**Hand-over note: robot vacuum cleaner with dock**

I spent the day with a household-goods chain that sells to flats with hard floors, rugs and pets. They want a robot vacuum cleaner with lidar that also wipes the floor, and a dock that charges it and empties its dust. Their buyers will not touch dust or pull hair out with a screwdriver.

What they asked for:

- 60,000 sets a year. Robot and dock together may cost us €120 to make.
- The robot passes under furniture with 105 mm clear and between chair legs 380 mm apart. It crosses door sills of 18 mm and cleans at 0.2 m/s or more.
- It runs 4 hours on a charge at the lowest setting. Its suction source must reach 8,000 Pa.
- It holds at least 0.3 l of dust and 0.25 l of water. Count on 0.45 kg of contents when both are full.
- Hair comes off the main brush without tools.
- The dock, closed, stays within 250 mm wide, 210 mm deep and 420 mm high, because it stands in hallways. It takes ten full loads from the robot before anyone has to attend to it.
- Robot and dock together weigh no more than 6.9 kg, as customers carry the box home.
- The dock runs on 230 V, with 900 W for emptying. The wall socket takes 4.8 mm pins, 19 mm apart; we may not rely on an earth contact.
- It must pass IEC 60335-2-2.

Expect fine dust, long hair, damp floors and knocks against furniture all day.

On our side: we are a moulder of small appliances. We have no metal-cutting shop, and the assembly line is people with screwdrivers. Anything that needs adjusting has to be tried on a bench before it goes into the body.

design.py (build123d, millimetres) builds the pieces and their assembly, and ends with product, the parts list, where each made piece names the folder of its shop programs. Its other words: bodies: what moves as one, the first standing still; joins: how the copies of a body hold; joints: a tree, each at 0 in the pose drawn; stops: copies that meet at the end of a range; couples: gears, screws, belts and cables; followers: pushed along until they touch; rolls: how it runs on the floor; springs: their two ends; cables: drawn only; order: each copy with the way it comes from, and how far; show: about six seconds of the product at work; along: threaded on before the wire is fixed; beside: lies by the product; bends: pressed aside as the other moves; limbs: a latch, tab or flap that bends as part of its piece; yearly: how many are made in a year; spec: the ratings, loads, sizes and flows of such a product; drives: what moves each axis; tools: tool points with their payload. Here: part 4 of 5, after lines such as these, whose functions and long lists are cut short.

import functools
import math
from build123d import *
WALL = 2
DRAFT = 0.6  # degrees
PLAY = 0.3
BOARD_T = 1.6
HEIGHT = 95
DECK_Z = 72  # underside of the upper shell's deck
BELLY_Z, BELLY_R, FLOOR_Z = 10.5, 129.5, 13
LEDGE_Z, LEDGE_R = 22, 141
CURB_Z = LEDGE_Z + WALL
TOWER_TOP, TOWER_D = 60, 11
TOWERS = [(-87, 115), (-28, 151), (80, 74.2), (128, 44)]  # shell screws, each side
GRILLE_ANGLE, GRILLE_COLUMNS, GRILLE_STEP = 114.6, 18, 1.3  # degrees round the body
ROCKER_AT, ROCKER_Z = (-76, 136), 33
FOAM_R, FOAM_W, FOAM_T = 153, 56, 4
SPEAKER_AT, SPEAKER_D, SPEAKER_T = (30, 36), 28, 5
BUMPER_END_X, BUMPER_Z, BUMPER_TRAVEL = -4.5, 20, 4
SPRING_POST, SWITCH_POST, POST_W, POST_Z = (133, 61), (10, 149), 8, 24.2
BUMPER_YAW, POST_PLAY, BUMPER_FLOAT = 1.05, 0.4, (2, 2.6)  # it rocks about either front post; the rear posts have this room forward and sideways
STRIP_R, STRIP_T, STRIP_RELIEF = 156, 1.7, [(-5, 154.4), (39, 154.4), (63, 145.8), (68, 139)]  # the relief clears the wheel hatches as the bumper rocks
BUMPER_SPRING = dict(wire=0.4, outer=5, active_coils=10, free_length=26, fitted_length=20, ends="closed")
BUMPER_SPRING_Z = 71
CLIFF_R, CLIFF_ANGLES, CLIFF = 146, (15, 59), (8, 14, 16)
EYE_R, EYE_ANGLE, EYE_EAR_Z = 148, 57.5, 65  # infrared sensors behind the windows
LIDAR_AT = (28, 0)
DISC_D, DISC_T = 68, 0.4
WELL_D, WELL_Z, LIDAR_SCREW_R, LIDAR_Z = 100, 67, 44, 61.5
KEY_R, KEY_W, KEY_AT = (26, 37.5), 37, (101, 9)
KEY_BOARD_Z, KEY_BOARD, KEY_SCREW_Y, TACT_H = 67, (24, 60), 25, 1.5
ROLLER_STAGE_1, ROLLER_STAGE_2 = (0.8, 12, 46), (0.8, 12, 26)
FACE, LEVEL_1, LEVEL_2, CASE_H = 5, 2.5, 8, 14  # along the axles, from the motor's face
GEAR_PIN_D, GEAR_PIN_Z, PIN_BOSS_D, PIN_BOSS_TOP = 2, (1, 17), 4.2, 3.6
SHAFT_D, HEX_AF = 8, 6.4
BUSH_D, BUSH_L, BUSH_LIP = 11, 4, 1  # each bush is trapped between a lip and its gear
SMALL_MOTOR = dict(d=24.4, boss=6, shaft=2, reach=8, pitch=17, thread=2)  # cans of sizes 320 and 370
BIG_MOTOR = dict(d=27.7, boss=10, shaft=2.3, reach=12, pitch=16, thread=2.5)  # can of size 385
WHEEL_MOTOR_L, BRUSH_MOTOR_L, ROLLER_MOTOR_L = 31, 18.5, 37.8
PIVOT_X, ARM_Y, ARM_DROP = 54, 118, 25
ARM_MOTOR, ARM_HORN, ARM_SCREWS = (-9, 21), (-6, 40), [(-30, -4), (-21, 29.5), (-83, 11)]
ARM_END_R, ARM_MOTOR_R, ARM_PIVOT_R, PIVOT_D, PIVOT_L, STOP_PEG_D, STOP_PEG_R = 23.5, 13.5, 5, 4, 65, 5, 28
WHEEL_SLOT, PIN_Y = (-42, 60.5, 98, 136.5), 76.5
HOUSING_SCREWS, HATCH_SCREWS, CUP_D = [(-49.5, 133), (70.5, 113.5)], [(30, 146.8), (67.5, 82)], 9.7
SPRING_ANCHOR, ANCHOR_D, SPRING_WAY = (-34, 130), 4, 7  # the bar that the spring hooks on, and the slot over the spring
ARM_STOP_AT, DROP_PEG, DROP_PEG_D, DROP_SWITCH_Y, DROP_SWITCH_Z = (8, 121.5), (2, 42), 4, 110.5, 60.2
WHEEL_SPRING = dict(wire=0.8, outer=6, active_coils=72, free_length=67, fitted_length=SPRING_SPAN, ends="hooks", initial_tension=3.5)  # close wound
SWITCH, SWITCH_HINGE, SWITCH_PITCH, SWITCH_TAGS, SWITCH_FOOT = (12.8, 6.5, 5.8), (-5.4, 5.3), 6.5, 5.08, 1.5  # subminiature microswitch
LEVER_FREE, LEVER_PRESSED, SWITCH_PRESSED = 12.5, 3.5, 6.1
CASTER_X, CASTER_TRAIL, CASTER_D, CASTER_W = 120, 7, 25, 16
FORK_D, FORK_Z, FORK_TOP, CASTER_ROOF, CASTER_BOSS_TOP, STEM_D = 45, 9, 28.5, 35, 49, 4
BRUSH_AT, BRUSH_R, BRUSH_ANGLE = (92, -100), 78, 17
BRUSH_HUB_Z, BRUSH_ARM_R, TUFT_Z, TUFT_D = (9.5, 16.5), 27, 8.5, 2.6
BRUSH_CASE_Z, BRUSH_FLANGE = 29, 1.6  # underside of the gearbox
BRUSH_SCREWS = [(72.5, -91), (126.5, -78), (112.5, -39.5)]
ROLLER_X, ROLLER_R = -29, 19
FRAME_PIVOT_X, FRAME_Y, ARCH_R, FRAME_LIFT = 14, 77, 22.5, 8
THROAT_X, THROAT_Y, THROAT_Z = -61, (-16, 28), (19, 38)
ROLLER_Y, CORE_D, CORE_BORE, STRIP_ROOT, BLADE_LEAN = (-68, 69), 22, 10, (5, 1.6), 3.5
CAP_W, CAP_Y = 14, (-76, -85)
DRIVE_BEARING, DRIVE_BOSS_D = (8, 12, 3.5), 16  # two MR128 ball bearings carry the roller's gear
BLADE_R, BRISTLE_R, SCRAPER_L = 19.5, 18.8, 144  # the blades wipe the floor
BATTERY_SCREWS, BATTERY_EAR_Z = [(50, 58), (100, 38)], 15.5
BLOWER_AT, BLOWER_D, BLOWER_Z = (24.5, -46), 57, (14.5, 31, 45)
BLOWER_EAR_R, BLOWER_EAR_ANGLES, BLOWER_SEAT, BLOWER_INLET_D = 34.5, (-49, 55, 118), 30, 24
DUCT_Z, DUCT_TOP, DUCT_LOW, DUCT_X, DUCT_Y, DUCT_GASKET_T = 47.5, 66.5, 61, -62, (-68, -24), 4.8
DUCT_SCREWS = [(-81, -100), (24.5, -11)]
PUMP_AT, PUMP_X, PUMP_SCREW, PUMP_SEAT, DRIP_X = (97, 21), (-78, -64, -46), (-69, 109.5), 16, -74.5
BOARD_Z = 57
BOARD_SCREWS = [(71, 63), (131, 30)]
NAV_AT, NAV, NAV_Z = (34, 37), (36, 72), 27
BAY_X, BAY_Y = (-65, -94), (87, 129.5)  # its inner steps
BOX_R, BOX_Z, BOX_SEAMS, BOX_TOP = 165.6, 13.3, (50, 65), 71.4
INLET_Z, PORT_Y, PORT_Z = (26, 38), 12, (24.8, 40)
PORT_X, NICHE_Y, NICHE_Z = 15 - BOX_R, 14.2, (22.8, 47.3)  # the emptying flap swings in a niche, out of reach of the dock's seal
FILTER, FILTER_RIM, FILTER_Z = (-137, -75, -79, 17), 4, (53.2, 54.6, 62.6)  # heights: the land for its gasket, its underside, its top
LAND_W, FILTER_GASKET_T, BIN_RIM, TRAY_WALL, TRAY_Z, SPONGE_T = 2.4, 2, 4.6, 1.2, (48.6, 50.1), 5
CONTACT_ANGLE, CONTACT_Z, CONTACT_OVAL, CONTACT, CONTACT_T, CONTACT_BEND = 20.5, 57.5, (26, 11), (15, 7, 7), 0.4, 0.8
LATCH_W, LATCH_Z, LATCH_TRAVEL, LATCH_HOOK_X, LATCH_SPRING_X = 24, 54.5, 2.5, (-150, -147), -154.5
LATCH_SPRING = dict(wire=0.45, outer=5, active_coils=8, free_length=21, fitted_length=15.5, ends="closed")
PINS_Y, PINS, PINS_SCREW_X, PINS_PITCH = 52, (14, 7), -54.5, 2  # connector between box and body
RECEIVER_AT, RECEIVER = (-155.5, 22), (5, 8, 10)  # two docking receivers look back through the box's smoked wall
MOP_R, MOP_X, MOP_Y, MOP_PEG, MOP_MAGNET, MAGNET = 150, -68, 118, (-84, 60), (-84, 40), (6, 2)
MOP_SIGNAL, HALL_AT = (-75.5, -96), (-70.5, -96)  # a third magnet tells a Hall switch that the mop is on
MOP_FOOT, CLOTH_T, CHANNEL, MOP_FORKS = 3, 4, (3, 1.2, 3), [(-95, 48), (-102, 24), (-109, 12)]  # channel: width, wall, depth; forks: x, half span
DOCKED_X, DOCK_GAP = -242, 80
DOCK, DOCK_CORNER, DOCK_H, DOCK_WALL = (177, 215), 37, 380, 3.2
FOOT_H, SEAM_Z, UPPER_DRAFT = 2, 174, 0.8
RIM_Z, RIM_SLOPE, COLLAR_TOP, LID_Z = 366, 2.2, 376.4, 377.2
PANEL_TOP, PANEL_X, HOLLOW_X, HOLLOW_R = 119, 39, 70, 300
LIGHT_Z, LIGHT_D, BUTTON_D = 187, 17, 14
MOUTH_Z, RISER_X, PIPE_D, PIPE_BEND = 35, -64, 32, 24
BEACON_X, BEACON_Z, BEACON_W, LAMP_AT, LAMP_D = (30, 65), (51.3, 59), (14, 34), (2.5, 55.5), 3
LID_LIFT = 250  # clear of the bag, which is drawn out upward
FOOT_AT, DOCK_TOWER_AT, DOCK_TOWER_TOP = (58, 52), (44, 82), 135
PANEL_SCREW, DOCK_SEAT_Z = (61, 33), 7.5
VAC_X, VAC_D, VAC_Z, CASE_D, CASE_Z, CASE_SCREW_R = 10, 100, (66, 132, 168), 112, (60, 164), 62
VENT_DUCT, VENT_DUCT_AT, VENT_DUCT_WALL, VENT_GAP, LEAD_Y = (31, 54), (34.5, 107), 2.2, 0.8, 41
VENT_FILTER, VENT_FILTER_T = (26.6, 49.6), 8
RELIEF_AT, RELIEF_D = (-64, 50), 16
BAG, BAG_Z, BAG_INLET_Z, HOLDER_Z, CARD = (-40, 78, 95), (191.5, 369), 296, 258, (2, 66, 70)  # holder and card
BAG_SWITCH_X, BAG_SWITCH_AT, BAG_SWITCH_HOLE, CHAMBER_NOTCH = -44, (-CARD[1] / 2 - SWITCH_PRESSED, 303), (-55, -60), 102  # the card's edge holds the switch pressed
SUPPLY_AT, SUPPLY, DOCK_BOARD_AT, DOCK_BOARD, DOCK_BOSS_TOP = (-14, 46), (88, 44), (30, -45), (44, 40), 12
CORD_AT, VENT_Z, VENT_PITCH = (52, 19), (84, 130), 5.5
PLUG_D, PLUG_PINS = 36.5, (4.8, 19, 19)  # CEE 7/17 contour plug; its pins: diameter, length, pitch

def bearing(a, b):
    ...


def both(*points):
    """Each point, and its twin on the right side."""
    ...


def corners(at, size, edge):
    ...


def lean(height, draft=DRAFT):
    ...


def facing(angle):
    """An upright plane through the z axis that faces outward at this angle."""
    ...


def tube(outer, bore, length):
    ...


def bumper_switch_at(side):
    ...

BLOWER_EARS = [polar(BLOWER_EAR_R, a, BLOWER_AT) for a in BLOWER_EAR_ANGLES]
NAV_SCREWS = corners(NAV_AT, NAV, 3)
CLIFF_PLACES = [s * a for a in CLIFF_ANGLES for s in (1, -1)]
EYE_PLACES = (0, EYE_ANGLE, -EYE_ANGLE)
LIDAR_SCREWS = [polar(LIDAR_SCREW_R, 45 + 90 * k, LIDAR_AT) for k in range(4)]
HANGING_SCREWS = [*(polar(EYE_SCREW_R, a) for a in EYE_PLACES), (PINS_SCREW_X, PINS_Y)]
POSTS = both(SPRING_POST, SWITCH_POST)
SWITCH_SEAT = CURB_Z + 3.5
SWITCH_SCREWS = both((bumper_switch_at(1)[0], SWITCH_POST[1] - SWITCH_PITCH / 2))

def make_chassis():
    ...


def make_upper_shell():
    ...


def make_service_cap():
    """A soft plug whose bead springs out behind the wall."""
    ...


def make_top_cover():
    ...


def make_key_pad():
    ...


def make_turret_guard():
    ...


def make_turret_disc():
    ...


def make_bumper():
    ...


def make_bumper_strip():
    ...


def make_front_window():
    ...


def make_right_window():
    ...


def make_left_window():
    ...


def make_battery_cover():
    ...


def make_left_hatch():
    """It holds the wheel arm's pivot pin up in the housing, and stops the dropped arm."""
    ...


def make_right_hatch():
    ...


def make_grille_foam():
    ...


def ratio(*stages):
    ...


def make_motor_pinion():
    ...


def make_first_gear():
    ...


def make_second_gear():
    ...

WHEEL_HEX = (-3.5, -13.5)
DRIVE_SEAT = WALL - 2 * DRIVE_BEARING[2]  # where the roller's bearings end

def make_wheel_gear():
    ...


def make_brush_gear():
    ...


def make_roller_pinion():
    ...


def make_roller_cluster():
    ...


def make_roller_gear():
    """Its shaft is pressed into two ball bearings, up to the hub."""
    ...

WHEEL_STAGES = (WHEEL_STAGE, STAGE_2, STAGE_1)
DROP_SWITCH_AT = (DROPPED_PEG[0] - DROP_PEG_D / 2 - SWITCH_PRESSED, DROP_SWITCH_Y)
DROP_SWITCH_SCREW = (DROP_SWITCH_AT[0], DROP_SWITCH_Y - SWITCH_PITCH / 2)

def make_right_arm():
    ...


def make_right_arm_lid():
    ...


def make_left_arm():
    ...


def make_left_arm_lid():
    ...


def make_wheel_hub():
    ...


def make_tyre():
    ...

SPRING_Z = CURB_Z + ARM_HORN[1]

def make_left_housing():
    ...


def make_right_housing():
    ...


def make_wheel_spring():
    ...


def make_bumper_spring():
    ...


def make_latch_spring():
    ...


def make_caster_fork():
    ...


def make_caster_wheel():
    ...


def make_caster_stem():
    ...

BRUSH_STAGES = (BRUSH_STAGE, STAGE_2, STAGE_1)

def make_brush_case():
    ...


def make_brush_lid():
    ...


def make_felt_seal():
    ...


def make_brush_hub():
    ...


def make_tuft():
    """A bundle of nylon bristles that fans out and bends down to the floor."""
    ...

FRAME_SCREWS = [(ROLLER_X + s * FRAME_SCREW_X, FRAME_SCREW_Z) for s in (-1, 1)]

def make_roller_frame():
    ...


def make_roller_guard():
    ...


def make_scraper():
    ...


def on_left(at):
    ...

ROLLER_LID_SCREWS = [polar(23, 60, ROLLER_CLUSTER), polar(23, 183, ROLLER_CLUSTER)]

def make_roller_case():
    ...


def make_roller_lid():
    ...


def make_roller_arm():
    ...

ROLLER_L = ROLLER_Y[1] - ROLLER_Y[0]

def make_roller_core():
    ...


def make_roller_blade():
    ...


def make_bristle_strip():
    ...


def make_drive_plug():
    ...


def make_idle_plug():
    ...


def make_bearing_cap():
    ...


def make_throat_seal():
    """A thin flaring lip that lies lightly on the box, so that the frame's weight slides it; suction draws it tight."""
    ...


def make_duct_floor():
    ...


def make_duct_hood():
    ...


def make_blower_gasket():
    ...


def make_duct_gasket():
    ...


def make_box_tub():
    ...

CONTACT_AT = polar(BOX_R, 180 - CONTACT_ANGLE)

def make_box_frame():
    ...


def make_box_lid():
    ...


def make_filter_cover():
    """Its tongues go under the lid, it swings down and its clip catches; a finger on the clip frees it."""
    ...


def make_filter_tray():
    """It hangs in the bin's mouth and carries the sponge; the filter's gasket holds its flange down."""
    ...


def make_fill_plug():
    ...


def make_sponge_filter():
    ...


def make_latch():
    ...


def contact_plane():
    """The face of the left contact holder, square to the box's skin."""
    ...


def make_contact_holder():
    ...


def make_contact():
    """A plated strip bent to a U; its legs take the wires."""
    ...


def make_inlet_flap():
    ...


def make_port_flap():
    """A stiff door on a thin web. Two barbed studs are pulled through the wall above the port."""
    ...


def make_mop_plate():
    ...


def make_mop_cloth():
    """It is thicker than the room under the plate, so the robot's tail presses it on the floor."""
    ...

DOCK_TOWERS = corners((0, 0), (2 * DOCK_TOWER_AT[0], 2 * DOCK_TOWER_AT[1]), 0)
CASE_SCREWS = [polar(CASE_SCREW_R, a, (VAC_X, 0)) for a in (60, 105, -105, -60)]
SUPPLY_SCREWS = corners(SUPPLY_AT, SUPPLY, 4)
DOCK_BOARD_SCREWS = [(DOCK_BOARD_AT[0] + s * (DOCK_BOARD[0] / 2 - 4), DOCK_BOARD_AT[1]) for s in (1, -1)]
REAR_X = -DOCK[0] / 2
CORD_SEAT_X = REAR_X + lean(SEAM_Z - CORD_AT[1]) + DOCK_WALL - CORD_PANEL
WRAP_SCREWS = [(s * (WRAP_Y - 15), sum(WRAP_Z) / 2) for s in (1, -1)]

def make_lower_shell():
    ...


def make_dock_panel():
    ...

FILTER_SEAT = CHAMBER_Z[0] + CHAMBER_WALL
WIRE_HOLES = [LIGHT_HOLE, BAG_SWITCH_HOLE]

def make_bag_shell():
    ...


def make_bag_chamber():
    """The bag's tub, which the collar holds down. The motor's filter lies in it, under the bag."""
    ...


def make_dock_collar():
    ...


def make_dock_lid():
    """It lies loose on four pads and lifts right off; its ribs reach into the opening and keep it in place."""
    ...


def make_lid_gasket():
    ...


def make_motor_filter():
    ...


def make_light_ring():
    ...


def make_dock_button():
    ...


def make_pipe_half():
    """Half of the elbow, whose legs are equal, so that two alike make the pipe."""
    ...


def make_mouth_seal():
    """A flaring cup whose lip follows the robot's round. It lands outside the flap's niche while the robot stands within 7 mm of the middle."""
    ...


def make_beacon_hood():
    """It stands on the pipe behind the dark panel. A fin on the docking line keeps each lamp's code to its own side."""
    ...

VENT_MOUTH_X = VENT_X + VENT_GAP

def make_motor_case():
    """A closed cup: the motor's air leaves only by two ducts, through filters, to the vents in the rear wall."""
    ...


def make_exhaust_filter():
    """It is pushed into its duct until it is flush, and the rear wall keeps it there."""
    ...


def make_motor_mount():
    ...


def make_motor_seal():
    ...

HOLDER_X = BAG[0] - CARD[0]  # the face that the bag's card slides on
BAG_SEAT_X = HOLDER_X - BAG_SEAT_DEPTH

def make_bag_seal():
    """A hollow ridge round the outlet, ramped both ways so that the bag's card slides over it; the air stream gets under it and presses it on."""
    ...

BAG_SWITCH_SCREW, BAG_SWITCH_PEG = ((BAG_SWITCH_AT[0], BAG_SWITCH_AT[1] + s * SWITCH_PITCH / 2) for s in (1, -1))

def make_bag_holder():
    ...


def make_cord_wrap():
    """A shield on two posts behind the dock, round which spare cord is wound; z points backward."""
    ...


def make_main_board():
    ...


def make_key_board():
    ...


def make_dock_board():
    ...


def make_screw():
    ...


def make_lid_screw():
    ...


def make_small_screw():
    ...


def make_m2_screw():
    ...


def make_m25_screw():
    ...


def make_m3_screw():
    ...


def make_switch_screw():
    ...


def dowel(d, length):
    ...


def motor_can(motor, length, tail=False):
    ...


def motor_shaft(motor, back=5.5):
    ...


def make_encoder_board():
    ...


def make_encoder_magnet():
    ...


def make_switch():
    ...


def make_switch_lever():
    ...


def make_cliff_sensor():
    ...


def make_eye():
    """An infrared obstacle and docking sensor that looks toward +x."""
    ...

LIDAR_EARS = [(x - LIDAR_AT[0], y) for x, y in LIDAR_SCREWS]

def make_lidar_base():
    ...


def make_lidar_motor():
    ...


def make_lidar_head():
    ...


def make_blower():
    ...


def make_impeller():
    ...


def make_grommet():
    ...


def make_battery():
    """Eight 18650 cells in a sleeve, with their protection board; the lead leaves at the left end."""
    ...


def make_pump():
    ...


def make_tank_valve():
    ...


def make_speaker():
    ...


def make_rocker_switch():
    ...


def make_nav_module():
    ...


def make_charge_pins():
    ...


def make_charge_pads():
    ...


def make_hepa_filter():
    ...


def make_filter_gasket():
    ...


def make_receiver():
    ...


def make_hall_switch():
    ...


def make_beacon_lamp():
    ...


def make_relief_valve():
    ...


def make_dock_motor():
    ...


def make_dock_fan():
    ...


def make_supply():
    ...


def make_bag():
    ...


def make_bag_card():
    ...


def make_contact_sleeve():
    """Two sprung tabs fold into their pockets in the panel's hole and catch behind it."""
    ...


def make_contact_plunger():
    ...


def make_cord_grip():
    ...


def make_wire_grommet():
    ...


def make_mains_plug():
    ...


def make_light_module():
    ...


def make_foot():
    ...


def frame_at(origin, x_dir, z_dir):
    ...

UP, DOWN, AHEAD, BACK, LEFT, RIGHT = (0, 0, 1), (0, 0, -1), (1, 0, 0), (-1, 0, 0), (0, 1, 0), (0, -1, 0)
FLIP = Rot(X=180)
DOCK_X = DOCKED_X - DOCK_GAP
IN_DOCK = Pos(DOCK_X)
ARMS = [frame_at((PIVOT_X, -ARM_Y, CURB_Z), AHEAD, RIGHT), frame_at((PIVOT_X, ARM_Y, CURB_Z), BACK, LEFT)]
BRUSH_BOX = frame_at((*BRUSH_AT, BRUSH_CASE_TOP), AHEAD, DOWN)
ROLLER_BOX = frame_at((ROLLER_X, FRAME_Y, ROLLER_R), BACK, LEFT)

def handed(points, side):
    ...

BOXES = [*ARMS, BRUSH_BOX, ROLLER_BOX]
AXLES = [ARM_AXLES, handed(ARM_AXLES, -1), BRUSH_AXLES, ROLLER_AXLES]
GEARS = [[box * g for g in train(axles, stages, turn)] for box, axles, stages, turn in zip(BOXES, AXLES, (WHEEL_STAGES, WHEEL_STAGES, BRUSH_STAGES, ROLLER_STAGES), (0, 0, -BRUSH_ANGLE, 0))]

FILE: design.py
MOTORS = [box * Pos(*axles[-1]) * Rot(Z=bearing(axles[-1], axles[-2]) + 90) for box, axles in zip(BOXES, AXLES)]
WHEELS = [arm * Pos(*axles[0]) for arm, axles in zip(ARMS, AXLES)]
SIDE_BRUSH = Pos(*BRUSH_AT) * Rot(Z=BRUSH_ANGLE)
CORE = frame_at((ROLLER_X, ROLLER_Y[0], ROLLER_R), BACK, LEFT)
CAP = frame_at((ROLLER_X, CAP_Y[0], ROLLER_R), AHEAD, RIGHT)
DRIVE_BEARINGS = [ROLLER_BOX * Pos(Z=DRIVE_SEAT + k * DRIVE_BEARING[2]) for k in (0, 1)]
CASTER_AXLE = frame_at((CASTER_X - CASTER_TRAIL, 0, CASTER_D / 2), AHEAD, RIGHT)


def lying(at, side, z):
    """A microswitch on its side, whose lever faces forward and points to the left (1) or right (-1)."""
    return frame_at((*at, z + SWITCH[2] * (side > 0)), (0, side, 0), (0, 0, -side))


# Right and left wheel drop, right and left bumper, bag
SWITCHES = [*(lying((DROP_SWITCH_AT[0], s * DROP_SWITCH_Y), s, DROP_SWITCH_Z) for s in (-1, 1)), *(lying(bumper_switch_at(s), -s, SWITCH_SEAT) for s in (-1, 1)),
            frame_at((DOCK_X + BAG_SWITCH_X, *BAG_SWITCH_AT), DOWN, AHEAD)]
LEVERS = [at * Pos(*SWITCH_HINGE) * Rot(Z=angle) for at, angle in zip(SWITCHES, (*[LEVER_FREE] * 4, LEVER_PRESSED))]
WHEEL_SPRINGS = [frame_at((SPRING_ANCHOR[0] - ANCHOR_D / 2, s * SPRING_ANCHOR[1], SPRING_Z), UP, AHEAD) for s in (-1, 1)]
BUMPER_SPRINGS = [frame_at((x - POST_W / 2, y, BUMPER_SPRING_Z), UP, BACK) for x, y in POSTS[:2]]
CONTACTS = [Pos(Z=CONTACT_Z) * Rot(X=turn) * Pos(Z=-CONTACT_Z) * contact_plane().location for turn in (0, 180)]
INLET = frame_at((BAY_X[0] - PLAY - WALL - lean(BOX_SEAMS[0] - sum(INLET_Z) / 2 - 2.5), sum(THROAT_Y) / 2, sum(INLET_Z) / 2 + 2.5), RIGHT, BACK) * Rot(X=-DRAFT)
PORT = frame_at((PORT_X, 0, 0), RIGHT, BACK)
PLUNGERS = [frame_at((DOCK_X + HOLLOW_X + 6.1, s * CONTACT_AT[1], CONTACT_Z), UP, AHEAD) for s in (1, -1)]
LIGHT = frame_at((DOCK_X + DOCK[0] / 2 + 0.04, 0, LIGHT_Z), LEFT, AHEAD) * Rot(X=UPPER_DRAFT)
MOP = Pos(DOCK_X - 20, 60, CLOTH_T - MOP_FOOT) * Rot(Z=-90)
PLUG_X = DOCK_X + REAR_X - 30


def screws_down(points, z):
    return [Pos(x, y, z) for x, y in points]


def screws_up(points, z):
    return [Pos(x, y, z) * FLIP for x, y in points]


def screws_in(box, points, z):
    return [box * Pos(x, y, z) for x, y in points]


# Hexagons carry the torque of wheels and side brush; their screws only hold them on, and lock in the threads they form.
SCREW_GROUPS = {
    "wheel": [at * Pos(Z=WHEEL_HEX[1] - WALL) * FLIP for at in WHEELS],
    "housing": screws_up(both(*HOUSING_SCREWS), LEDGE_Z),
    "hatch": screws_up(both(*HATCH_SCREWS), LEDGE_Z),
    "brush case": screws_down(BRUSH_SCREWS, BRUSH_CASE_Z + WALL + BRUSH_FLANGE),
    "brush": screws_up([BRUSH_AT], BRUSH_HUB_Z[0]),
    "roller case": screws_in(ROLLER_BOX, map(on_left, FRAME_SCREWS), WALL),
    "roller arm": [frame_at((x, -FRAME_Y - 2.5, z), AHEAD, RIGHT) for x, z in FRAME_SCREWS],
    "blower": screws_down(BLOWER_EARS, BLOWER_SEAT + 3.5),
    "duct": screws_down(DUCT_SCREWS, DUCT_Z + WALL),
    "pump": screws_down([PUMP_SCREW], PUMP_SEAT + 7),
    "shell": screws_up(both(*TOWERS), TOWER_TOP - WALL),
    "strip": screws_up(POSTS, POST_Z - STRIP_T),
    "battery": screws_up(both(*BATTERY_SCREWS), BATTERY_EAR_Z - WALL),
    "supply": screws_in(IN_DOCK, SUPPLY_SCREWS, DOCK_BOSS_TOP + 1 + BOARD_T),
    "panel": [IN_DOCK * at for at in screws_up(both(PANEL_SCREW), DOCK_SEAT_Z - WALL)],
    "wrap": [frame_at((DOCK_X + REAR_X + lean(SEAM_Z - z) + DOCK_WALL, y, z), UP, AHEAD) for y, z in WRAP_SCREWS],
    "motor case": [IN_DOCK * at for at in screws_up(CASE_SCREWS, CASE_Z[1] - WALL)],
    "dock": [IN_DOCK * at for at in screws_up(DOCK_TOWERS, DOCK_TOWER_TOP - WALL)]}
LID_SCREW_GROUPS = {
    "right": screws_in(ARMS[0], ARM_SCREWS, CASE_H + WALL),
    "left": screws_in(ARMS[1], handed(ARM_SCREWS, -1), CASE_H + WALL),
    "roller": screws_in(ROLLER_BOX, ROLLER_LID_SCREWS, CASE_H + WALL)}
SMALL_SCREW_GROUPS = {
    "main": screws_down(both(*BOARD_SCREWS), BOARD_Z + BOARD_T),
    "navigation": screws_down(NAV_SCREWS, NAV_Z + BOARD_T),
    "keys": screws_up(both((KEY_AT[0], KEY_SCREW_Y)), KEY_BOARD_Z),
    "eyes": screws_up(HANGING_SCREWS, EYE_EAR_Z),
    "dock": screws_in(IN_DOCK, DOCK_BOARD_SCREWS, DOCK_BOSS_TOP + BOARD_T)}
SWITCH_SCREW_GROUPS = {
    "bumper": screws_down(SWITCH_SCREWS, SWITCH_SEAT + SWITCH[2]),
    "left": screws_up(both(DROP_SWITCH_SCREW)[:1], DROP_SWITCH_Z),
    "right": screws_up(both(DROP_SWITCH_SCREW)[1:], DROP_SWITCH_Z),
    "bag": [frame_at((DOCK_X + BAG_SWITCH_X + SWITCH[2], *BAG_SWITCH_SCREW), UP, AHEAD)]}


def each(places, piece):
    return [at * piece for at in places]


def in_turn(groups):
    return [at for places in groups.values() for at in places]


if __name__ == "__main__":
    here = Location()
    assembly = Compound(children=[
        here * make_chassis(),  # Chassis-1
        here * make_upper_shell(),  # Upper shell-1
        here * make_top_cover(),  # Top cover-1
        here * make_service_cap(),  # Service cap-1
        here * make_key_pad(),  # Key pad-1
        Pos(*LIDAR_AT) * make_turret_guard(),  # Turret guard-1
        Pos(*LIDAR_AT, HEIGHT - DISC_T) * make_turret_disc(),  # Turret disc-1
        Pos(*LIDAR_AT) * make_lidar_base(),  # Lidar base-1
        Pos(*LIDAR_AT) * make_lidar_motor(),  # Lidar motor-1
        Pos(*LIDAR_AT) * make_lidar_head(),  # Lidar head-1
        *each(screws_down(LIDAR_SCREWS, WELL_Z + 2 * WALL), make_m3_screw()),  # Lidar screw
        here * make_bumper(),  # Bumper-1
        here * make_bumper_strip(),  # Bumper strip-1
        here * make_front_window(),  # Front window-1
        here * make_right_window(),  # Right window-1
        here * make_left_window(),  # Left window-1
        *each(BUMPER_SPRINGS, make_bumper_spring()),  # Bumper spring
        *each(SWITCHES, make_switch()),  # Microswitch
        *each(LEVERS, make_switch_lever()),  # Microswitch lever
        *each(in_turn(SWITCH_SCREW_GROUPS), make_switch_screw()),  # Switch screw
        *each([Rot(Z=a) * Pos(CLIFF_R, 0, CURB_Z) for a in CLIFF_PLACES], make_cliff_sensor()),  # Cliff sensor
        *each([Rot(Z=a) for a in EYE_PLACES], make_eye()),  # Infrared sensor
        ARMS[0] * make_right_arm(),  # Right arm-1
        ARMS[0] * make_right_arm_lid(),  # Right arm lid-1
        ARMS[1] * make_left_arm(),  # Left arm-1
        ARMS[1] * make_left_arm_lid(),  # Left arm lid-1
        here * make_right_housing(),  # Right wheel housing-1
        here * make_left_housing(),  # Left wheel housing-1
        here * make_right_hatch(),  # Right wheel hatch-1
        here * make_left_hatch(),  # Left wheel hatch-1
        *each([arm * Pos(Z=PIN_Y - ARM_Y) for arm in ARMS], dowel(PIVOT_D, PIVOT_L)),  # Pivot pin
        *each(WHEEL_SPRINGS, make_wheel_spring()),  # Wheel spring
        *each(WHEELS, make_wheel_hub()),  # Wheel hub
        *each(WHEELS, make_tyre()),  # Tyre
        *each([g[0] for g in GEARS[:2]], make_wheel_gear()),  # Wheel gear
        *each([g[1] for g in GEARS[:3]], make_second_gear()),  # Second gear
        *each([g[2] for g in GEARS[:3]], make_first_gear()),  # First gear
        *each([g[3] for g in GEARS[:3]], make_motor_pinion()),  # Motor pinion
        *each([at * Pos(Z=GEAR_PIN_Z[0]) for g in GEARS for at in g[1:-1]], dowel(GEAR_PIN_D, GEAR_PIN_Z[1] - GEAR_PIN_Z[0])),  # Gear pin
        *each([g[0] * Pos(Z=-WALL) for g in GEARS[:3]] + [g[0] * Pos(Z=CASE_H + WALL - BUSH_L) for g in GEARS[:2]] + [GEARS[2][0] * Pos(Z=CASE_H)], tube(BUSH_D, SHAFT_D, BUSH_L)),  # Bush
        *each(MOTORS[:2], motor_can(SMALL_MOTOR, WHEEL_MOTOR_L, tail=True)),  # Wheel motor
        *each(MOTORS[:2], motor_shaft(SMALL_MOTOR, WHEEL_MOTOR_L + 6.4)),  # Wheel motor shaft
        *each(MOTORS[:2], make_encoder_board()),  # Encoder board
        *each(MOTORS[:2], make_encoder_magnet()),  # Encoder magnet
        *each([at * Pos(s * SMALL_MOTOR["pitch"] / 2, 0, WALL) for at in MOTORS[:3] for s in (1, -1)], make_m2_screw()),  # Motor screw
        Pos(CASTER_X) * make_caster_fork(),  # Caster fork-1
        CASTER_AXLE * make_caster_wheel(),  # Caster wheel-1
        CASTER_AXLE * Pos(Z=-11) * dowel(3, 22),  # Axle pin-1
        Pos(CASTER_X, 0, CASTER_BOSS_TOP + PLAY) * make_caster_stem(),  # Caster stem-1
        BRUSH_BOX * make_brush_case(),  # Brush case-1
        BRUSH_BOX * make_brush_lid(),  # Brush lid-1
        GEARS[2][0] * make_brush_gear(),  # Brush gear-1
        MOTORS[2] * motor_can(SMALL_MOTOR, BRUSH_MOTOR_L),  # Brush motor-1
        MOTORS[2] * motor_shaft(SMALL_MOTOR),  # Brush motor shaft-1
        Pos(*BRUSH_AT, CURB_Z) * make_felt_seal(),  # Felt seal-1
        SIDE_BRUSH * make_brush_hub(),  # Side brush hub-1
        *each([SIDE_BRUSH * Rot(Z=120 * k) for k in range(3)], make_tuft()),  # Tuft
        here * make_roller_frame(),  # Roller frame-1
        here * make_roller_guard(),  # Roller guard-1
        frame_at((0, SCRAPER_L / 2, 0), AHEAD, RIGHT) * make_scraper(),  # Scraper-1
        frame_at((THROAT_X, sum(THROAT_Y), 0), RIGHT, BACK) * make_throat_seal(),  # Throat seal-1
        frame_at((ROLLER_X, -FRAME_Y, ROLLER_R), AHEAD, RIGHT) * make_roller_arm(),  # Roller arm-1
        ROLLER_BOX * make_roller_case(),  # Roller case-1
        ROLLER_BOX * make_roller_lid(),  # Roller lid-1
        GEARS[3][0] * make_roller_gear(),  # Roller gear-1
        *each(DRIVE_BEARINGS, tube(9.4, DRIVE_BEARING[0], DRIVE_BEARING[2])),  # Drive bearing inner ring
        *each(DRIVE_BEARINGS, tube(DRIVE_BEARING[1], 9.5, DRIVE_BEARING[2])),  # Drive bearing outer ring
        GEARS[3][1] * make_roller_cluster(),  # Roller cluster gear-1
        GEARS[3][2] * make_roller_pinion(),  # Roller pinion-1
        MOTORS[3] * motor_can(BIG_MOTOR, ROLLER_MOTOR_L),  # Roller motor-1
        MOTORS[3] * motor_shaft(BIG_MOTOR),  # Roller motor shaft-1
        *each([MOTORS[3] * Pos(s * BIG_MOTOR["pitch"] / 2, 0, WALL) for s in (1, -1)], make_m25_screw()),  # Roller motor screw
        CORE * make_roller_core(),  # Roller core-1
        *each([CORE * Rot(Z=a) for a in (45, 225)], make_roller_blade()),  # Roller blade
        *each([CORE * Rot(Z=a) for a in (135, 315)], make_bristle_strip()),  # Bristle strip
        CORE * Pos(Z=ROLLER_L) * make_drive_plug(),  # Drive plug-1
        CORE * FLIP * make_idle_plug(),  # Idle plug-1
        CAP * Pos(Z=-17) * dowel(3, 22),  # Axle pin-2
        CAP * tube(5, 3, 4),  # Bearing inner ring-1
        CAP * tube(10, 5.1, 4),  # Bearing outer ring-1
        CAP * make_bearing_cap(),  # Bearing cap-1
        here * make_blower(),  # Blower-1
        Pos(*BLOWER_AT) * make_impeller(),  # Impeller-1
        *each(screws_down(BLOWER_EARS, BLOWER_SEAT), make_grommet()),  # Blower grommet
        Pos(Z=BLOWER_Z[2]) * make_blower_gasket(),  # Blower gasket-1
        here * make_duct_floor(),  # Duct floor-1
        here * make_duct_hood(),  # Duct hood-1
        frame_at((DUCT_X - DUCT_GASKET_T, 0, 0), LEFT, AHEAD) * make_duct_gasket(),  # Duct gasket-1

        facing(-GRILLE_ANGLE).location * Pos(0, (DECK_Z + CURB_Z) / 2, FOAM_R) * make_grille_foam(),  # Exhaust foam-1
        here * make_battery(),  # Battery-1
        here * make_battery_cover(),  # Battery cover-1
        Pos(Z=BOARD_Z) * make_main_board(),  # Main board-1
        Pos(KEY_AT[0], 0, KEY_BOARD_Z) * make_key_board(),  # Key board-1
        here * make_nav_module(),  # Navigation module-1
        Pos(*SPEAKER_AT, FLOOR_Z) * make_speaker(),  # Speaker-1
        here * make_pump(),  # Pump-1
        Pos(*HALL_AT, FLOOR_Z) * make_hall_switch(),  # Hall switch-1
        frame_at((*ROCKER_AT, ROCKER_Z), AHEAD, LEFT) * make_rocker_switch(),  # Main switch-1
        here * make_charge_pins(),  # Charge pins-1
        here * make_box_tub(),  # Box tub-1
        here * make_box_frame(),  # Box frame-1
        here * make_box_lid(),  # Box lid-1
        here * make_filter_cover(),  # Filter cover-1
        here * make_fill_plug(),  # Fill plug-1
        here * make_filter_tray(),  # Filter tray-1
        Pos(Z=TRAY_Z[1]) * make_sponge_filter(),  # Sponge filter-1
        here * make_hepa_filter(),  # HEPA filter-1
        Pos(Z=FILTER_Z[1] - FILTER_GASKET_T) * make_filter_gasket(),  # Filter gasket-1
        *each(screws_down(both(RECEIVER_AT), BOX_SEAMS[0] + WALL), make_receiver()),  # Docking receiver
        here * make_latch(),  # Latch-1
        Pos(LATCH_SPRING_X, 0, BOX_SEAMS[0] + WALL) * make_latch_spring(),  # Latch spring-1
        *each(CONTACTS, make_contact_holder()),  # Contact holder
        *each([at * Pos(Z=1.3) for at in CONTACTS], make_contact()),  # Charging contact
        frame_at((BAY_X[0] - 0.4, PINS_Y, CONTACT_Z), LEFT, AHEAD) * make_charge_pads(),  # Charge pads-1
        INLET * make_inlet_flap(),  # Inlet flap-1
        PORT * make_port_flap(),  # Emptying flap-1
        frame_at((BAY_X[1] - 0.6, *PUMP_AT), LEFT, AHEAD) * make_tank_valve(),  # Tank valve-1
        MOP * make_mop_plate(),  # Mop plate-1
        MOP * Pos(Z=MOP_FOOT - CLOTH_T) * make_mop_cloth(),  # Mop cloth-1
        *each(screws_down(both(MOP_MAGNET), BELLY_Z) + screws_in(MOP, [*both(MOP_MAGNET), MOP_SIGNAL], BELLY_Z - MAGNET[1]), dowel(*MAGNET)),  # Magnet
        IN_DOCK * make_lower_shell(),  # Dock base-1
        IN_DOCK * make_dock_panel(),  # Dock panel-1
        IN_DOCK * make_bag_shell(),  # Dock shell-1
        IN_DOCK * make_dock_collar(),  # Dock collar-1
        IN_DOCK * make_dock_lid(),  # Dock lid-1
        IN_DOCK * Pos(Z=LID_Z - 1.2) * make_lid_gasket(),  # Lid gasket-1
        *each([frame_at((DOCK_X + RISER_X, 0, MOUTH_Z), x, z) for x, z in ((AHEAD, RIGHT), (UP, LEFT))], make_pipe_half()),  # Pipe half
        frame_at((DOCK_X + HOLLOW_X, 0, MOUTH_Z), LEFT, AHEAD) * make_mouth_seal(),  # Mouth seal-1
        IN_DOCK * make_beacon_hood(),  # Beacon hood-1
        *each([frame_at((DOCK_X + BEACON_X[0], s * LAMP_AT[0], LAMP_AT[1]), UP, AHEAD) for s in (1, -1)], make_beacon_lamp()),  # Beacon lamp
        IN_DOCK * make_motor_case(),  # Motor case-1
        *each([frame_at((DOCK_X + VENT_MOUTH_X + VENT_FILTER_T, s * VENT_DUCT_AT[0], VENT_DUCT_AT[1]), RIGHT, BACK) for s in (1, -1)], make_exhaust_filter()),  # Exhaust filter
        IN_DOCK * Pos(*RELIEF_AT, SEAM_Z) * make_relief_valve(),  # Relief valve-1
        IN_DOCK * Pos(VAC_X) * make_motor_mount(),  # Motor mount-1
        IN_DOCK * Pos(VAC_X) * make_motor_seal(),  # Motor seal-1
        IN_DOCK * Pos(VAC_X) * make_dock_motor(),  # Dock motor-1
        IN_DOCK * Pos(VAC_X) * make_dock_fan(),  # Dock fan-1
        IN_DOCK * Pos(Z=FILTER_SEAT) * make_motor_filter(),  # Motor filter-1
        IN_DOCK * make_bag_chamber(),  # Bag chamber-1
        IN_DOCK * make_bag_holder(),  # Bag holder-1
        frame_at((DOCK_X + BAG_SEAT_X, 0, BAG_INLET_Z), LEFT, AHEAD) * make_bag_seal(),  # Bag seal-1
        IN_DOCK * make_bag(),  # Dust bag-1
        IN_DOCK * make_bag_card(),  # Bag card-1
        LIGHT * make_light_ring(),  # Light ring-1
        LIGHT * Pos(Z=-2) * make_dock_button(),  # Dock button-1
        LIGHT * Pos(Z=-DOCK_WALL - 3.8) * make_light_module(),  # Light module-1
        *each(screws_in(IN_DOCK, WIRE_HOLES, SEAM_Z + 1), make_wire_grommet()),  # Wire grommet
        *each(PLUNGERS, make_contact_sleeve()),  # Contact sleeve
        *each(PLUNGERS, make_contact_plunger()),  # Contact plunger
        IN_DOCK * make_supply(),  # Power supply-1
        IN_DOCK * Pos(*DOCK_BOARD_AT, DOCK_BOSS_TOP) * make_dock_board(),  # Dock board-1
        frame_at((DOCK_X + REAR_X + lean(SEAM_Z - WRAP_SCREWS[0][1]) - 0.05, 0, 0), RIGHT, BACK) * make_cord_wrap(),  # Cord wrap-1
        frame_at((DOCK_X + CORD_SEAT_X, *CORD_AT), RIGHT, BACK) * make_cord_grip(),  # Cord grip-1
        frame_at((PLUG_X, 0, PLUG_D / 2), UP, RIGHT) * make_mains_plug(),  # Mains plug-1
        *each(screws_in(IN_DOCK, corners((0, 0), (2 * FOOT_AT[0], 2 * FOOT_AT[1]), 0), FOOT_H), make_foot()),  # Foot
        *each(in_turn(SCREW_GROUPS), make_screw()),  # Screw
        *each(in_turn(LID_SCREW_GROUPS), make_lid_screw()),  # Lid screw
        *each(in_turn(SMALL_SCREW_GROUPS), make_small_screw()),  # Small screw
    ])


# ---- The product
def made(name, material, finish, **more):
    return {name: {"folder": name.lower().replace(" ", "_"), "material": material, "finish": finish, **more}}


def all_made(material, finish, *names):
    return {name: entry for n in names for name, entry in made(n, material, finish).items()}


def bought(name, material, finish, grams, **more):
    return {"bought": name, "material": material, "finish": finish, "grams": grams, **more}


def tapped(d, pitch, points, z0, z1):
    return [{"male": False, "d": d, "pitch": pitch, "from": [x, y, z0], "to": [x, y, z1]} for x, y in points]


def face_threads(motor, pitch):
    return tapped(motor["thread"], pitch, [(s * motor["pitch"] / 2, 0) for s in (1, -1)], 0, -4)


def copies(name, *numbers):
    return [f"{name}-{n}" for n in numbers]


def named(name, groups):
    """The copies' names in each group of screws."""
    numbers = iter(range(1, 200))
    return {key: [f"{name}-{next(numbers)}" for _ in places] for key, places in groups.items()}


def point(place, *local):
    return [round(v, 3) for v in (place * Pos(*local or (0, 0, 0))).position]


def axis(place):
    return [round(v, 6) for v in Plane(place).z_dir]


def hinge(name, on, place, **more):
    return {"name": name, "type": "hinge", "on": on, "moves": name, "at": point(place), "axis": axis(place), **more}


def slide(name, on, at, way, travel, **more):
    return {"name": name, "type": "slide", "on": on, "moves": name, "at": at, "axis": way, "range": travel, **more}


def put(names, way=None, travel=40, **more):
    return {"put": [names] if isinstance(names, str) else names, **({"from": way, "travel": travel} if way else {}), **more}


def group(name, *steps):
    return {"group": name, "steps": list(steps)}


WHITE, GREY, BLACK, SMOKE = "#f4f4f4 plastic", "#8c8f92 plastic", "black plastic", "#55585c plastic"
WHEEL_MOTOR = "brushed DC motor 370, 12 V, 6000 rpm, 5 mNm, with knurled shaft and magnetic encoder"
BRUSH_MOTOR = "brushed DC motor 320, 12 V, 6500 rpm, 1.5 mNm, with knurled shaft"
ROLLER_MOTOR = "brushed DC motor 385, 12 V, 9500 rpm, 8 mNm, with knurled shaft and suppressor"
LIDAR = "360 degree triangulation lidar unit with belt drive motor, 5 V 2 W, class 1"
BLOWER = "brushless blower motor with driver and sleeved grommets, 14.4 V 30 W, 45000 rpm, 9000 Pa"
DOCK_MOTOR = "vacuum cleaner motor 230 V 900 W with thermal cut-out"
MICROSWITCH = "lever microswitch 12.8 x 6.5 x 5.8, 30 V 0.1 A, with leads"
PLUNGER = "spring-loaded charging contact 8 mm with snap-in tabs, 4 mm stroke, 1 N, 24 V 3 A"
DUST_BAG = "dust bag 4 l with card collar"
SEALED_BEARING = "sealed ball bearing MR128-2RS 8 x 12 x 3.5"
HEPA = "pleated HEPA filter 96 x 62 x 8 with foam gasket and pull tab"

pieces = {
    **made("Chassis", "PC-ABS V0", "#e6e6e4 plastic"),
    **all_made("ABS", WHITE, "Upper shell", "Top cover", "Turret guard", "Bumper", "Bumper strip", "Battery cover", "Right wheel hatch", "Left wheel hatch", "Dock collar", "Dock lid", "Dock button"),
    **all_made("ABS V0", WHITE, "Dock base", "Dock shell"),
    **all_made("ABS", "#d2d3d1 plastic", "Right arm", "Right arm lid", "Left arm", "Left arm lid", "Right wheel housing", "Left wheel housing", "Brush case", "Brush lid", "Contact holder"),
    **all_made("ABS", GREY, "Wheel hub", "Roller frame", "Roller arm", "Roller case", "Roller lid", "Mop plate", "Pipe half", "Bag chamber", "Bag holder", "Cord wrap", "Roller core"),
    **all_made("ABS", "#3a3c3e plastic", "Roller guard", "Duct floor", "Duct hood", "Filter tray", "Beacon hood"),
    **all_made("PC", "#151618 plastic", "Front window", "Right window", "Left window", "Dock panel"),
    **all_made("PC", SMOKE, "Box tub", "Box frame", "Box lid", "Filter cover"),
    **made("Light ring", "PC", "#cfe4f2 plastic"),
    **made("Motor case", "PP V0", BLACK),
    **all_made("acetal (POM)", WHITE, "First gear", "Wheel gear", "Brush gear", "Roller gear", "Roller pinion", "Latch", "Drive plug", "Idle plug", "Bearing cap"),
    **all_made("PA6", "#e8dcb8 plastic", "Motor pinion", "Second gear", "Roller cluster gear"),
    **all_made("acetal (POM)", BLACK, "Caster fork", "Caster wheel"),
    **made("Side brush hub", "PA6", BLACK),
    **made("Tyre", "TPE", "black rubber"),
    **made("Roller blade", "TPE", "#c8502a rubber"),
    **made("Key pad", "silicone", "#a4a6a8 rubber"),
    **made("Service cap", "silicone", "#f4f4f4 rubber"),
    **all_made("silicone", "grey rubber", "Fill plug", "Emptying flap"),
    **all_made("rubber EPDM", "black rubber", "Scraper", "Inlet flap", "Throat seal", "Mouth seal", "Bag seal", "Motor mount", "Motor seal"),
    **all_made("foam", "black foam", "Blower gasket", "Duct gasket", "Exhaust foam", "Sponge filter", "Lid gasket", "Motor filter", "Exhaust filter"),
    **made("Felt seal", "felt", "grey felt"),
    **made("Mop cloth", "felt", "#9fb4c6 felt"),
    **made("Turret disc", "aluminium 5052-H32", "#ececec aluminium"),
    **made("Charging contact", "phosphor bronze", "nickel"),
    **made("Caster stem", "cold-heading steel C10C", "zinc steel"),
    **all_made("spring steel", "steel", "Wheel spring", "Bumper spring", "Latch spring"),
    **all_made("FR4", "green board", "Main board", "Key board", "Dock board"),
    "Wheel motor": bought(WHEEL_MOTOR, "steel", "zinc steel", 52, threads=face_threads(SMALL_MOTOR, 0.4)),
    "Wheel motor shaft": bought(WHEEL_MOTOR, "steel", "steel", 1.1),
    "Encoder board": bought(WHEEL_MOTOR, "FR4", "green plastic", 2),
    "Encoder magnet": bought(WHEEL_MOTOR, "ferrite", BLACK, 1.3),
    "Brush motor": bought(BRUSH_MOTOR, "steel", "zinc steel", 30, threads=face_threads(SMALL_MOTOR, 0.4)),
    "Brush motor shaft": bought(BRUSH_MOTOR, "steel", "steel", 0.4),
    "Roller motor": bought(ROLLER_MOTOR, "steel", "zinc steel", 75, threads=face_threads(BIG_MOTOR, 0.45)),
    "Roller motor shaft": bought(ROLLER_MOTOR, "steel", "steel", 0.5),
    "Lidar base": bought(LIDAR, "PC", BLACK, 70, threads=tapped(3, 0.5, LIDAR_EARS, WELL_Z, LIDAR_Z)),
    "Lidar motor": bought(LIDAR, "steel", "zinc steel", 22),
    "Lidar head": bought(LIDAR, "PC", "#1c1c1e plastic", 75),
    "Blower": bought(BLOWER, "PBT-GF30", BLACK, 140),
    "Impeller": bought(BLOWER, "PBT-GF30", GREY, 25),
    "Blower grommet": bought(BLOWER, "rubber", "grey rubber", 0.2),
    "Dock motor": bought(DOCK_MOTOR, "steel", "zinc steel", 800),
    "Dock fan": bought(DOCK_MOTOR, "steel", "aluminium", 360),
    "Microswitch": bought(MICROSWITCH, "pbt", BLACK, 0.5),
    "Microswitch lever": bought(MICROSWITCH, "stainless steel 301", "stainless steel", 0.1),
    "Contact sleeve": bought(PLUNGER, "brass", "nickel", 4),
    "Contact plunger": bought(PLUNGER, "brass", "nickel", 2.5),
    "Dust bag": bought(DUST_BAG, "fabric", "white fabric", 22),
    "Bag card": bought(DUST_BAG, "card", "#b89a6a card", 6),
    "Cliff sensor": bought("infrared cliff sensor module 3.3 V", "PC", "#2a2a30 plastic", 2.5),
    "Infrared sensor": bought("infrared obstacle and docking sensor module 3.3 V", "PC", BLACK, 3),
    "Battery": bought("lithium-ion battery pack 4S2P 18650, 14.4 V 5100 mAh, with protection board, fuse, thermistor, lead and plug", "steel", "#2f62b0 plastic", 400),
    "Navigation module": bought("Linux navigation and Wi-Fi module 72 x 36, 5 V 2 W", "FR4", "#1c2c24 plastic", 18),
    "Speaker": bought("voice speaker 28 mm, 8 ohm 1 W, with leads", "steel", BLACK, 6),
    "Pump": bought("micro diaphragm water pump 5 V 0.5 W", "ABS", WHITE, 16),
    "Tank valve": bought("self-closing silicone slit valve for a 7 mm hole", "silicone", "grey rubber", 0.3),
    "Main switch": bought("rectangular rocker switch 15 x 10.5, cut-out 13.5 x 8.5, 1-pole, 3 A", "PA6", BLACK, 2),
    "Charge pins": bought("6-pin spring contact connector, 1.5 mm stroke, 24 V 3 A", "PA6", BLACK, 1.5),
    "Charge pads": bought("6-pad target connector 24 V 3 A", "PA6", BLACK, 0.8),
    "HEPA filter": bought(HEPA, "PP", WHITE, 16), "Filter gasket": bought(HEPA, "foam", "black foam", 0.3),
    "Docking receiver": bought("infrared docking receiver module 38 kHz, 3.3 V, with leads", "PC", BLACK, 0.8),
    "Beacon lamp": bought("infrared LED 3 mm, 940 nm, 20 mA, 0.03 W, with leads", "PC", "#6a6a88 plastic", 0.2),
    "Hall switch": bought("Hall switch module 3.3 V, 3 mT, with leads", "FR4", "green plastic", 0.5),
    "Relief valve": bought("vacuum cleaner relief valve, opens at 14 kPa, snap-in for a 16 mm hole", "PP", WHITE, 4),
    "Tuft": bought("tuft of nylon brush filament 0.2 mm", "PA6", "#303030 plastic", 0.3, flexible=True),
    "Bristle strip": bought("nylon strip brush with T-back, cut to length", "PA6", BLACK, 4),
    "Power supply": bought("open-frame power supply 230 V to 20 V 36 W, class II, with fuse and motor relay 10 A", "FR4", "#2e6b3c plastic", 120),
    "Light module": bought("LED touch key module 5 V", "FR4", WHITE, 1.5),
    "Cord grip": bought("strain relief bushing, hole 11.1 x 10, round cord 6", "PA6", BLACK, 1.2),
    "Wire grommet": bought("rubber grommet for a 4 mm hole, 4 x 2.5, 1 mm panel", "rubber", "black rubber", 0.1, flexible=True),
    "Mains plug": bought("mains plug CEE 7/17, 250 V 16 A, with 1.2 m cord 2 x 0.75 mm2", "PVC", WHITE, 75),
    "Axle pin": bought("ground pin 3 m6 x 22, knurled at one end", "steel", "steel", 1.2),
    "Bush": bought("sintered bronze bush 8 x 11 x 4", "sintered bronze", "bronze", 1.2),
    "Drive bearing inner ring": bought(SEALED_BEARING, "steel", "steel", 0.5), "Drive bearing outer ring": bought(SEALED_BEARING, "steel", "steel", 0.7),
    "Bearing inner ring": {"bought": "BEARING 623"}, "Bearing outer ring": {"bought": "BEARING 623"},
    "Pivot pin": {"bought": "ISO2338 4x65"}, "Gear pin": {"bought": "ISO2338 2x16"}, "Magnet": {"bought": "MAGNET 6x2"},
    "Screw": {"bought": "TAPPING 2.9x9.5"}, "Lid screw": {"bought": "TAPPING 2.2x9.5"}, "Small screw": {"bought": "TAPPING 2.2x6.5"}, "Switch screw": {"bought": "TAPPING 1.9x9.5"},
    # The machine screws carry a locking patch
    "Motor screw": {"bought": "ISO7045 M2x4"}, "Roller motor screw": {"bought": "ISO7045 M2.5x5"}, "Lidar screw": {"bought": "ISO7045 M3x8"}, "Foot": {"bought": "FOOT 30x2"}}

screws, lid_screws, small_screws = named("Screw", SCREW_GROUPS), named("Lid screw", LID_SCREW_GROUPS), named("Small screw", SMALL_SCREW_GROUPS)
switch_screws = named("Switch screw", SWITCH_SCREW_GROUPS)
bodies, joints, joins, couples, stops, springs, followers, drives, gearbox_steps = {"chassis": ["Chassis-1"]}, [], [], [], [], [], [], [], []


def switch(k):
    return [f"Microswitch-{k}", f"Microswitch lever-{k}"]


def three_stages(k, name, on, out, stages, output_gear, case, lid, motor, shaft):
    """Bodies, hinges, meshes and fits of one of the three like gear trains; gives the steps that build it."""
    gears = [output_gear, f"Second gear-{k}", f"First gear-{k}", f"Motor pinion-{k}"]
    names = [name, f"{name} second gear", f"{name} first gear", f"{name} motor"]
    pins, inward = copies("Gear pin", 2 * k - 1, 2 * k), [-v for v in out]
    bodies.update({names[1]: gears[1:2], names[2]: gears[2:3], names[3]: [gears[3], *shaft]})
    joints.extend(hinge(n, on, at) for n, at in zip(names, GEARS[k - 1]))
    couples.extend({"follows": names[i + 1], "drive": names[i], "ratio": -ratio(stage), "between": [gears[i + 1], gears[i]]} for i, stage in enumerate(stages))
    joins.extend([[f"Bush-{k}", case, "press"], [f"Bush-{k + 3}", lid, "press"], [gears[3], shaft[0], "press"]])
    return [put(case), put(f"Bush-{k}", out), put([*motor, *shaft], inward), put(copies("Motor screw", 2 * k - 1, 2 * k), out), put(gears[3], out), put(pins, out),
            put(gears[0], out, 60), put(gears[2], out), put(gears[1], out), group(f"{name} lid", put(lid), put(f"Bush-{k + 3}", inward)), put(f"@{name} lid", out)]


for k, (side, out, inward) in enumerate((("right", RIGHT, LEFT), ("left", LEFT, RIGHT)), 1):
    arm, lid, housing, wheel = f"{side.title()} arm-1", f"{side.title()} arm lid-1", f"{side.title()} wheel housing-1", f"{side} wheel"
    motor, shaft = [f"Wheel motor-{k}", f"Encoder board-{k}"], [f"Wheel motor shaft-{k}", f"Encoder magnet-{k}"]
    bodies[f"{side} arm"] = [arm, lid, *motor, f"Pivot pin-{k}", *copies("Gear pin", 2 * k - 1, 2 * k), *copies("Bush", k, k + 3), *copies("Motor screw", 2 * k - 1, 2 * k), *lid_screws[side]]
    bodies[wheel] = [f"Wheel gear-{k}", f"Wheel hub-{k}", f"Tyre-{k}", screws["wheel"][k - 1]]
    bodies[f"{side} drop lever"] = [f"Microswitch lever-{k}"]
    joints.append({**hinge(f"{side} arm", "chassis", ARMS[k - 1], range=[0, ARM_DROP], lifted=True, holds_by="load"), "axis": RIGHT})
    joints.append(hinge(f"{side} drop lever", "chassis", LEVERS[k - 1], range=[LEVER_PRESSED - LEVER_FREE, 0]))
    steps = three_stages(k, wheel, f"{side} arm", out, WHEEL_STAGES, f"Wheel gear-{k}", arm, lid, motor, shaft)
    gearbox_steps += [
        group(f"{side} gearbox", *steps, put(lid_screws[side], out), put(f"Wheel hub-{k}", inward), put(f"Tyre-{k}", out, in_place="opened"), put(screws["wheel"][k - 1], inward), put(f"Pivot pin-{k}", out, 80)),  # the tyre is stretched on
        group(f"{side} module", put(housing), put(switch(k), DOWN, 60), put(switch_screws[side], DOWN, 60), put(f"@{side} gearbox", DOWN, 80), put(f"{side.title()} wheel hatch-1", DOWN), put(screws["hatch"][2 - k::2], DOWN),
              put(f"Wheel spring-{k}", UP))]
    joins += [[f"Tyre-{k}", f"Wheel hub-{k}", "press"], [f"Pivot pin-{k}", arm, "press"]]
    stops += [{"joint": f"{side} arm", "at": 0, "between": [arm, housing]}, {"joint": f"{side} arm", "at": ARM_DROP, "between": [lid, f"{side.title()} wheel hatch-1"]}]
    springs.append({"copy": f"Wheel spring-{k}", "from": ["chassis", point(WHEEL_SPRINGS[k - 1])], "to": [f"{side} arm", point(WHEEL_SPRINGS[k - 1], 0, 0, WHEEL_SPRING["fitted_length"])]})
    followers.append({"joint": f"{side} drop lever", "between": [f"Microswitch lever-{k}", arm], "toward": 1})
    drives.append({"joint": wheel, "by": [motor[0], shaft[0]], "rated": 0.2, "peak": 0.65, "speed": 500})
    # The bumper's switch and spring on this side.
    bodies[f"{side} bumper lever"] = [f"Microswitch lever-{k + 2}"]
    joints.append(hinge(f"{side} bumper lever", "chassis", LEVERS[k + 1], range=[LEVER_PRESSED - LEVER_FREE, 0]))
    followers.append({"joint": f"{side} bumper lever", "between": [f"Microswitch lever-{k + 2}", "Bumper-1"], "toward": 1})
    springs.append({"copy": f"Bumper spring-{k}", "from": ["bumper", point(BUMPER_SPRINGS[k - 1])], "to": ["chassis", point(BUMPER_SPRINGS[k - 1], 0, 0, BUMPER_SPRING["fitted_length"])]})

brush_steps = three_stages(3, "side brush", "chassis", DOWN, BRUSH_STAGES, "Brush gear-1", "Brush case-1", "Brush lid-1", ["Brush motor-1"], ["Brush motor shaft-1"])
tufts, windows = copies("Tuft", 1, 2, 3), ["Front window-1", "Right window-1", "Left window-1"]
mop_magnets, lidar_screws = copies("Magnet", 3, 4, 5), copies("Lidar screw", 1, 2, 3, 4)
receivers, lamps, exhaust_filters, grommets = (copies(name, 1, 2) for name in ("Docking receiver", "Beacon lamp", "Exhaust filter", "Wire grommet"))
strips = [*copies("Roller blade", 1, 2), *copies("Bristle strip", 1, 2)]
inner_rings, outer_rings = copies("Drive bearing inner ring", 1, 2), copies("Drive bearing outer ring", 1, 2)
bodies.update({
    "side brush": ["Brush gear-1", "Side brush hub-1", *tufts, *screws["brush"]],
    "roller frame": ["Roller frame-1", "Roller guard-1", "Scraper-1", "Throat seal-1", "Roller arm-1", "Roller case-1", "Roller lid-1", "Roller motor-1", *outer_rings, "Gear pin-7", "Bearing cap-1", "Bearing outer ring-1",
                     *copies("Roller motor screw", 1, 2), *screws["roller case"], *screws["roller arm"], *lid_screws["roller"]],
    "roller": ["Roller gear-1", "Roller core-1", *strips, "Drive plug-1", "Idle plug-1", "Axle pin-2", "Bearing inner ring-1", *inner_rings],
    "roller cluster": ["Roller cluster gear-1"], "roller motor": ["Roller pinion-1", "Roller motor shaft-1"],
    "caster": ["Caster fork-1", "Caster stem-1", "Axle pin-1"], "caster wheel": ["Caster wheel-1"],
    "lidar": ["Lidar head-1"], "blower": ["Impeller-1"],
    "bumper": ["Bumper-1", "Bumper strip-1", *windows, *screws["strip"]],
    "box": ["Box tub-1", "Box frame-1", "Box lid-1", "Filter cover-1", "Fill plug-1", "Filter tray-1", "Sponge filter-1", "HEPA filter-1", "Filter gasket-1", "Charge pads-1", "Inlet flap-1", "Emptying flap-1", "Tank valve-1",
            *copies("Contact holder", 1, 2), *copies("Charging contact", 1, 2), *receivers, "Latch spring-1"],
    "latch": ["Latch-1"],
    "dock": ["Dock base-1", "Dock panel-1", "Dock shell-1", "Dock collar-1", "Mouth seal-1", "Motor case-1", "Motor mount-1", "Motor seal-1", "Dock motor-1", "Motor filter-1", "Bag chamber-1", "Bag holder-1", "Bag seal-1",
             "Light ring-1", "Dock button-1", "Light module-1", *grommets, "Power supply-1", "Dock board-1", "Cord wrap-1", "Cord grip-1", "Mains plug-1", "Mop plate-1", "Mop cloth-1", *mop_magnets,
             "Beacon hood-1", *lamps, *exhaust_filters, "Relief valve-1", "Microswitch-5", *switch_screws["bag"],
             *copies("Pipe half", 1, 2), *copies("Contact sleeve", 1, 2), *copies("Foot", 1, 2, 3, 4), *small_screws["dock"],
             *(s for key in ("supply", "panel", "wrap", "motor case", "dock") for s in screws[key])],
    "bag": ["Bag card-1", "Dust bag-1"], "bag lever": ["Microswitch lever-5"],
    "dock lid": ["Dock lid-1", "Lid gasket-1"], "dock fan": ["Dock fan-1"], "left plunger": ["Contact plunger-1"], "right plunger": ["Contact plunger-2"]})
BUMPER_ROCKED = round(lean(SPRING_POST[1], BUMPER_YAW), 2)

joints += [
    hinge("roller frame", "chassis", frame_at((FRAME_PIVOT_X, 0, CURB_Z), AHEAD, LEFT), range=[0, FRAME_LIFT], holds_by="load"),
    *(hinge(name, "roller frame", at) for name, at in zip(("roller", "roller cluster", "roller motor"), GEARS[3])),
    hinge("caster", "chassis", Pos(CASTER_X, 0, CASTER_ROOF)), hinge("caster wheel", "caster", CASTER_AXLE),
    hinge("lidar", "chassis", Pos(*LIDAR_AT, DECK_Z)), hinge("blower", "chassis", Pos(*BLOWER_AT, BLOWER_Z[1])),
    # A blow from ahead slides the bumper back on both switches; one on a flank rocks it about the far front post, on to the near switch alone.
    {**slide("bumper", "chassis", [SPRING_POST[0], 0, DECK_Z], BACK, {"slide": [0, BUMPER_TRAVEL], "turn": [-BUMPER_YAW, BUMPER_YAW]}, about=UP, after={"bumper.slide": BUMPER_ROCKED}), "type": "turn-slide"},
    slide("box", "chassis", [BAY_X[1], 0, MOUTH_Z], BACK, [0, 110], comes_out=True, after={"latch": LATCH_TRAVEL}),
    slide("latch", "box", [LATCH_SPRING_X, 0, CONTACT_Z], DOWN, [0, LATCH_TRAVEL]),
    slide("dock", "chassis", [DOCK_X, 0, MOUTH_Z], BACK, [-DOCK_GAP, 300], loose=True),
    slide("dock lid", "dock", [DOCK_X, 0, LID_Z], UP, [0, LID_LIFT], comes_out=True, holds_by="hand"),
    slide("bag", "dock", [DOCK_X + HOLDER_X, 0, BAG_INLET_Z], UP, [0, 200], comes_out=True, after={"dock lid": LID_LIFT}, holds_by="hand"),
    hinge("bag lever", "dock", LEVERS[4], range=[0, LEVER_FREE - LEVER_PRESSED]),
    hinge("dock fan", "dock", Pos(DOCK_X + VAC_X, 0, VAC_Z[1])),
    *(slide(f"{side} plunger", "dock", point(at), BACK, [0, 4]) for side, at in zip(("left", "right"), PLUNGERS))]
couples += [{"follows": "roller cluster", "drive": "roller", "ratio": -ratio(ROLLER_STAGE_2), "between": ["Roller cluster gear-1", "Roller gear-1"]},
            {"follows": "roller motor", "drive": "roller cluster", "ratio": -ratio(ROLLER_STAGE_1), "between": ["Roller pinion-1", "Roller cluster gear-1"]}]
followers += [{"joint": f"{side} plunger", "between": [f"Contact plunger-{k}", f"Charging contact-{k}"], "toward": -1} for k, side in enumerate(("left", "right"), 1)]
followers.append({"joint": "bag lever", "between": ["Microswitch lever-5", "Bag card-1"], "toward": 1})
stops += [{"joint": "bag", "at": 0, "between": ["Bag card-1", "Bag holder-1"]},
          {"joint": "roller frame", "at": 0, "between": ["Roller arm-1", "Chassis-1"]}, {"joint": "roller frame", "at": FRAME_LIFT, "between": ["Roller frame-1", "Duct floor-1"]},
          *({"joint": "bumper.slide", "at": end, "between": ["Bumper-1", "Upper shell-1"]} for end in (0, BUMPER_TRAVEL)),
          {"joint": "latch", "at": 0, "between": ["Latch-1", "Box lid-1"]}, {"joint": "latch", "at": LATCH_TRAVEL, "between": ["Latch-1", "Box frame-1"]},
          {"joint": "dock lid", "at": 0, "between": ["Dock lid-1", "Dock collar-1"]}]
springs.append({"copy": "Latch spring-1", "from": ["box", [LATCH_SPRING_X, 0, BOX_SEAMS[0] + WALL]], "to": ["latch", [LATCH_SPRING_X, 0, BOX_SEAMS[0] + WALL + LATCH_SPRING["fitted_length"]]]})
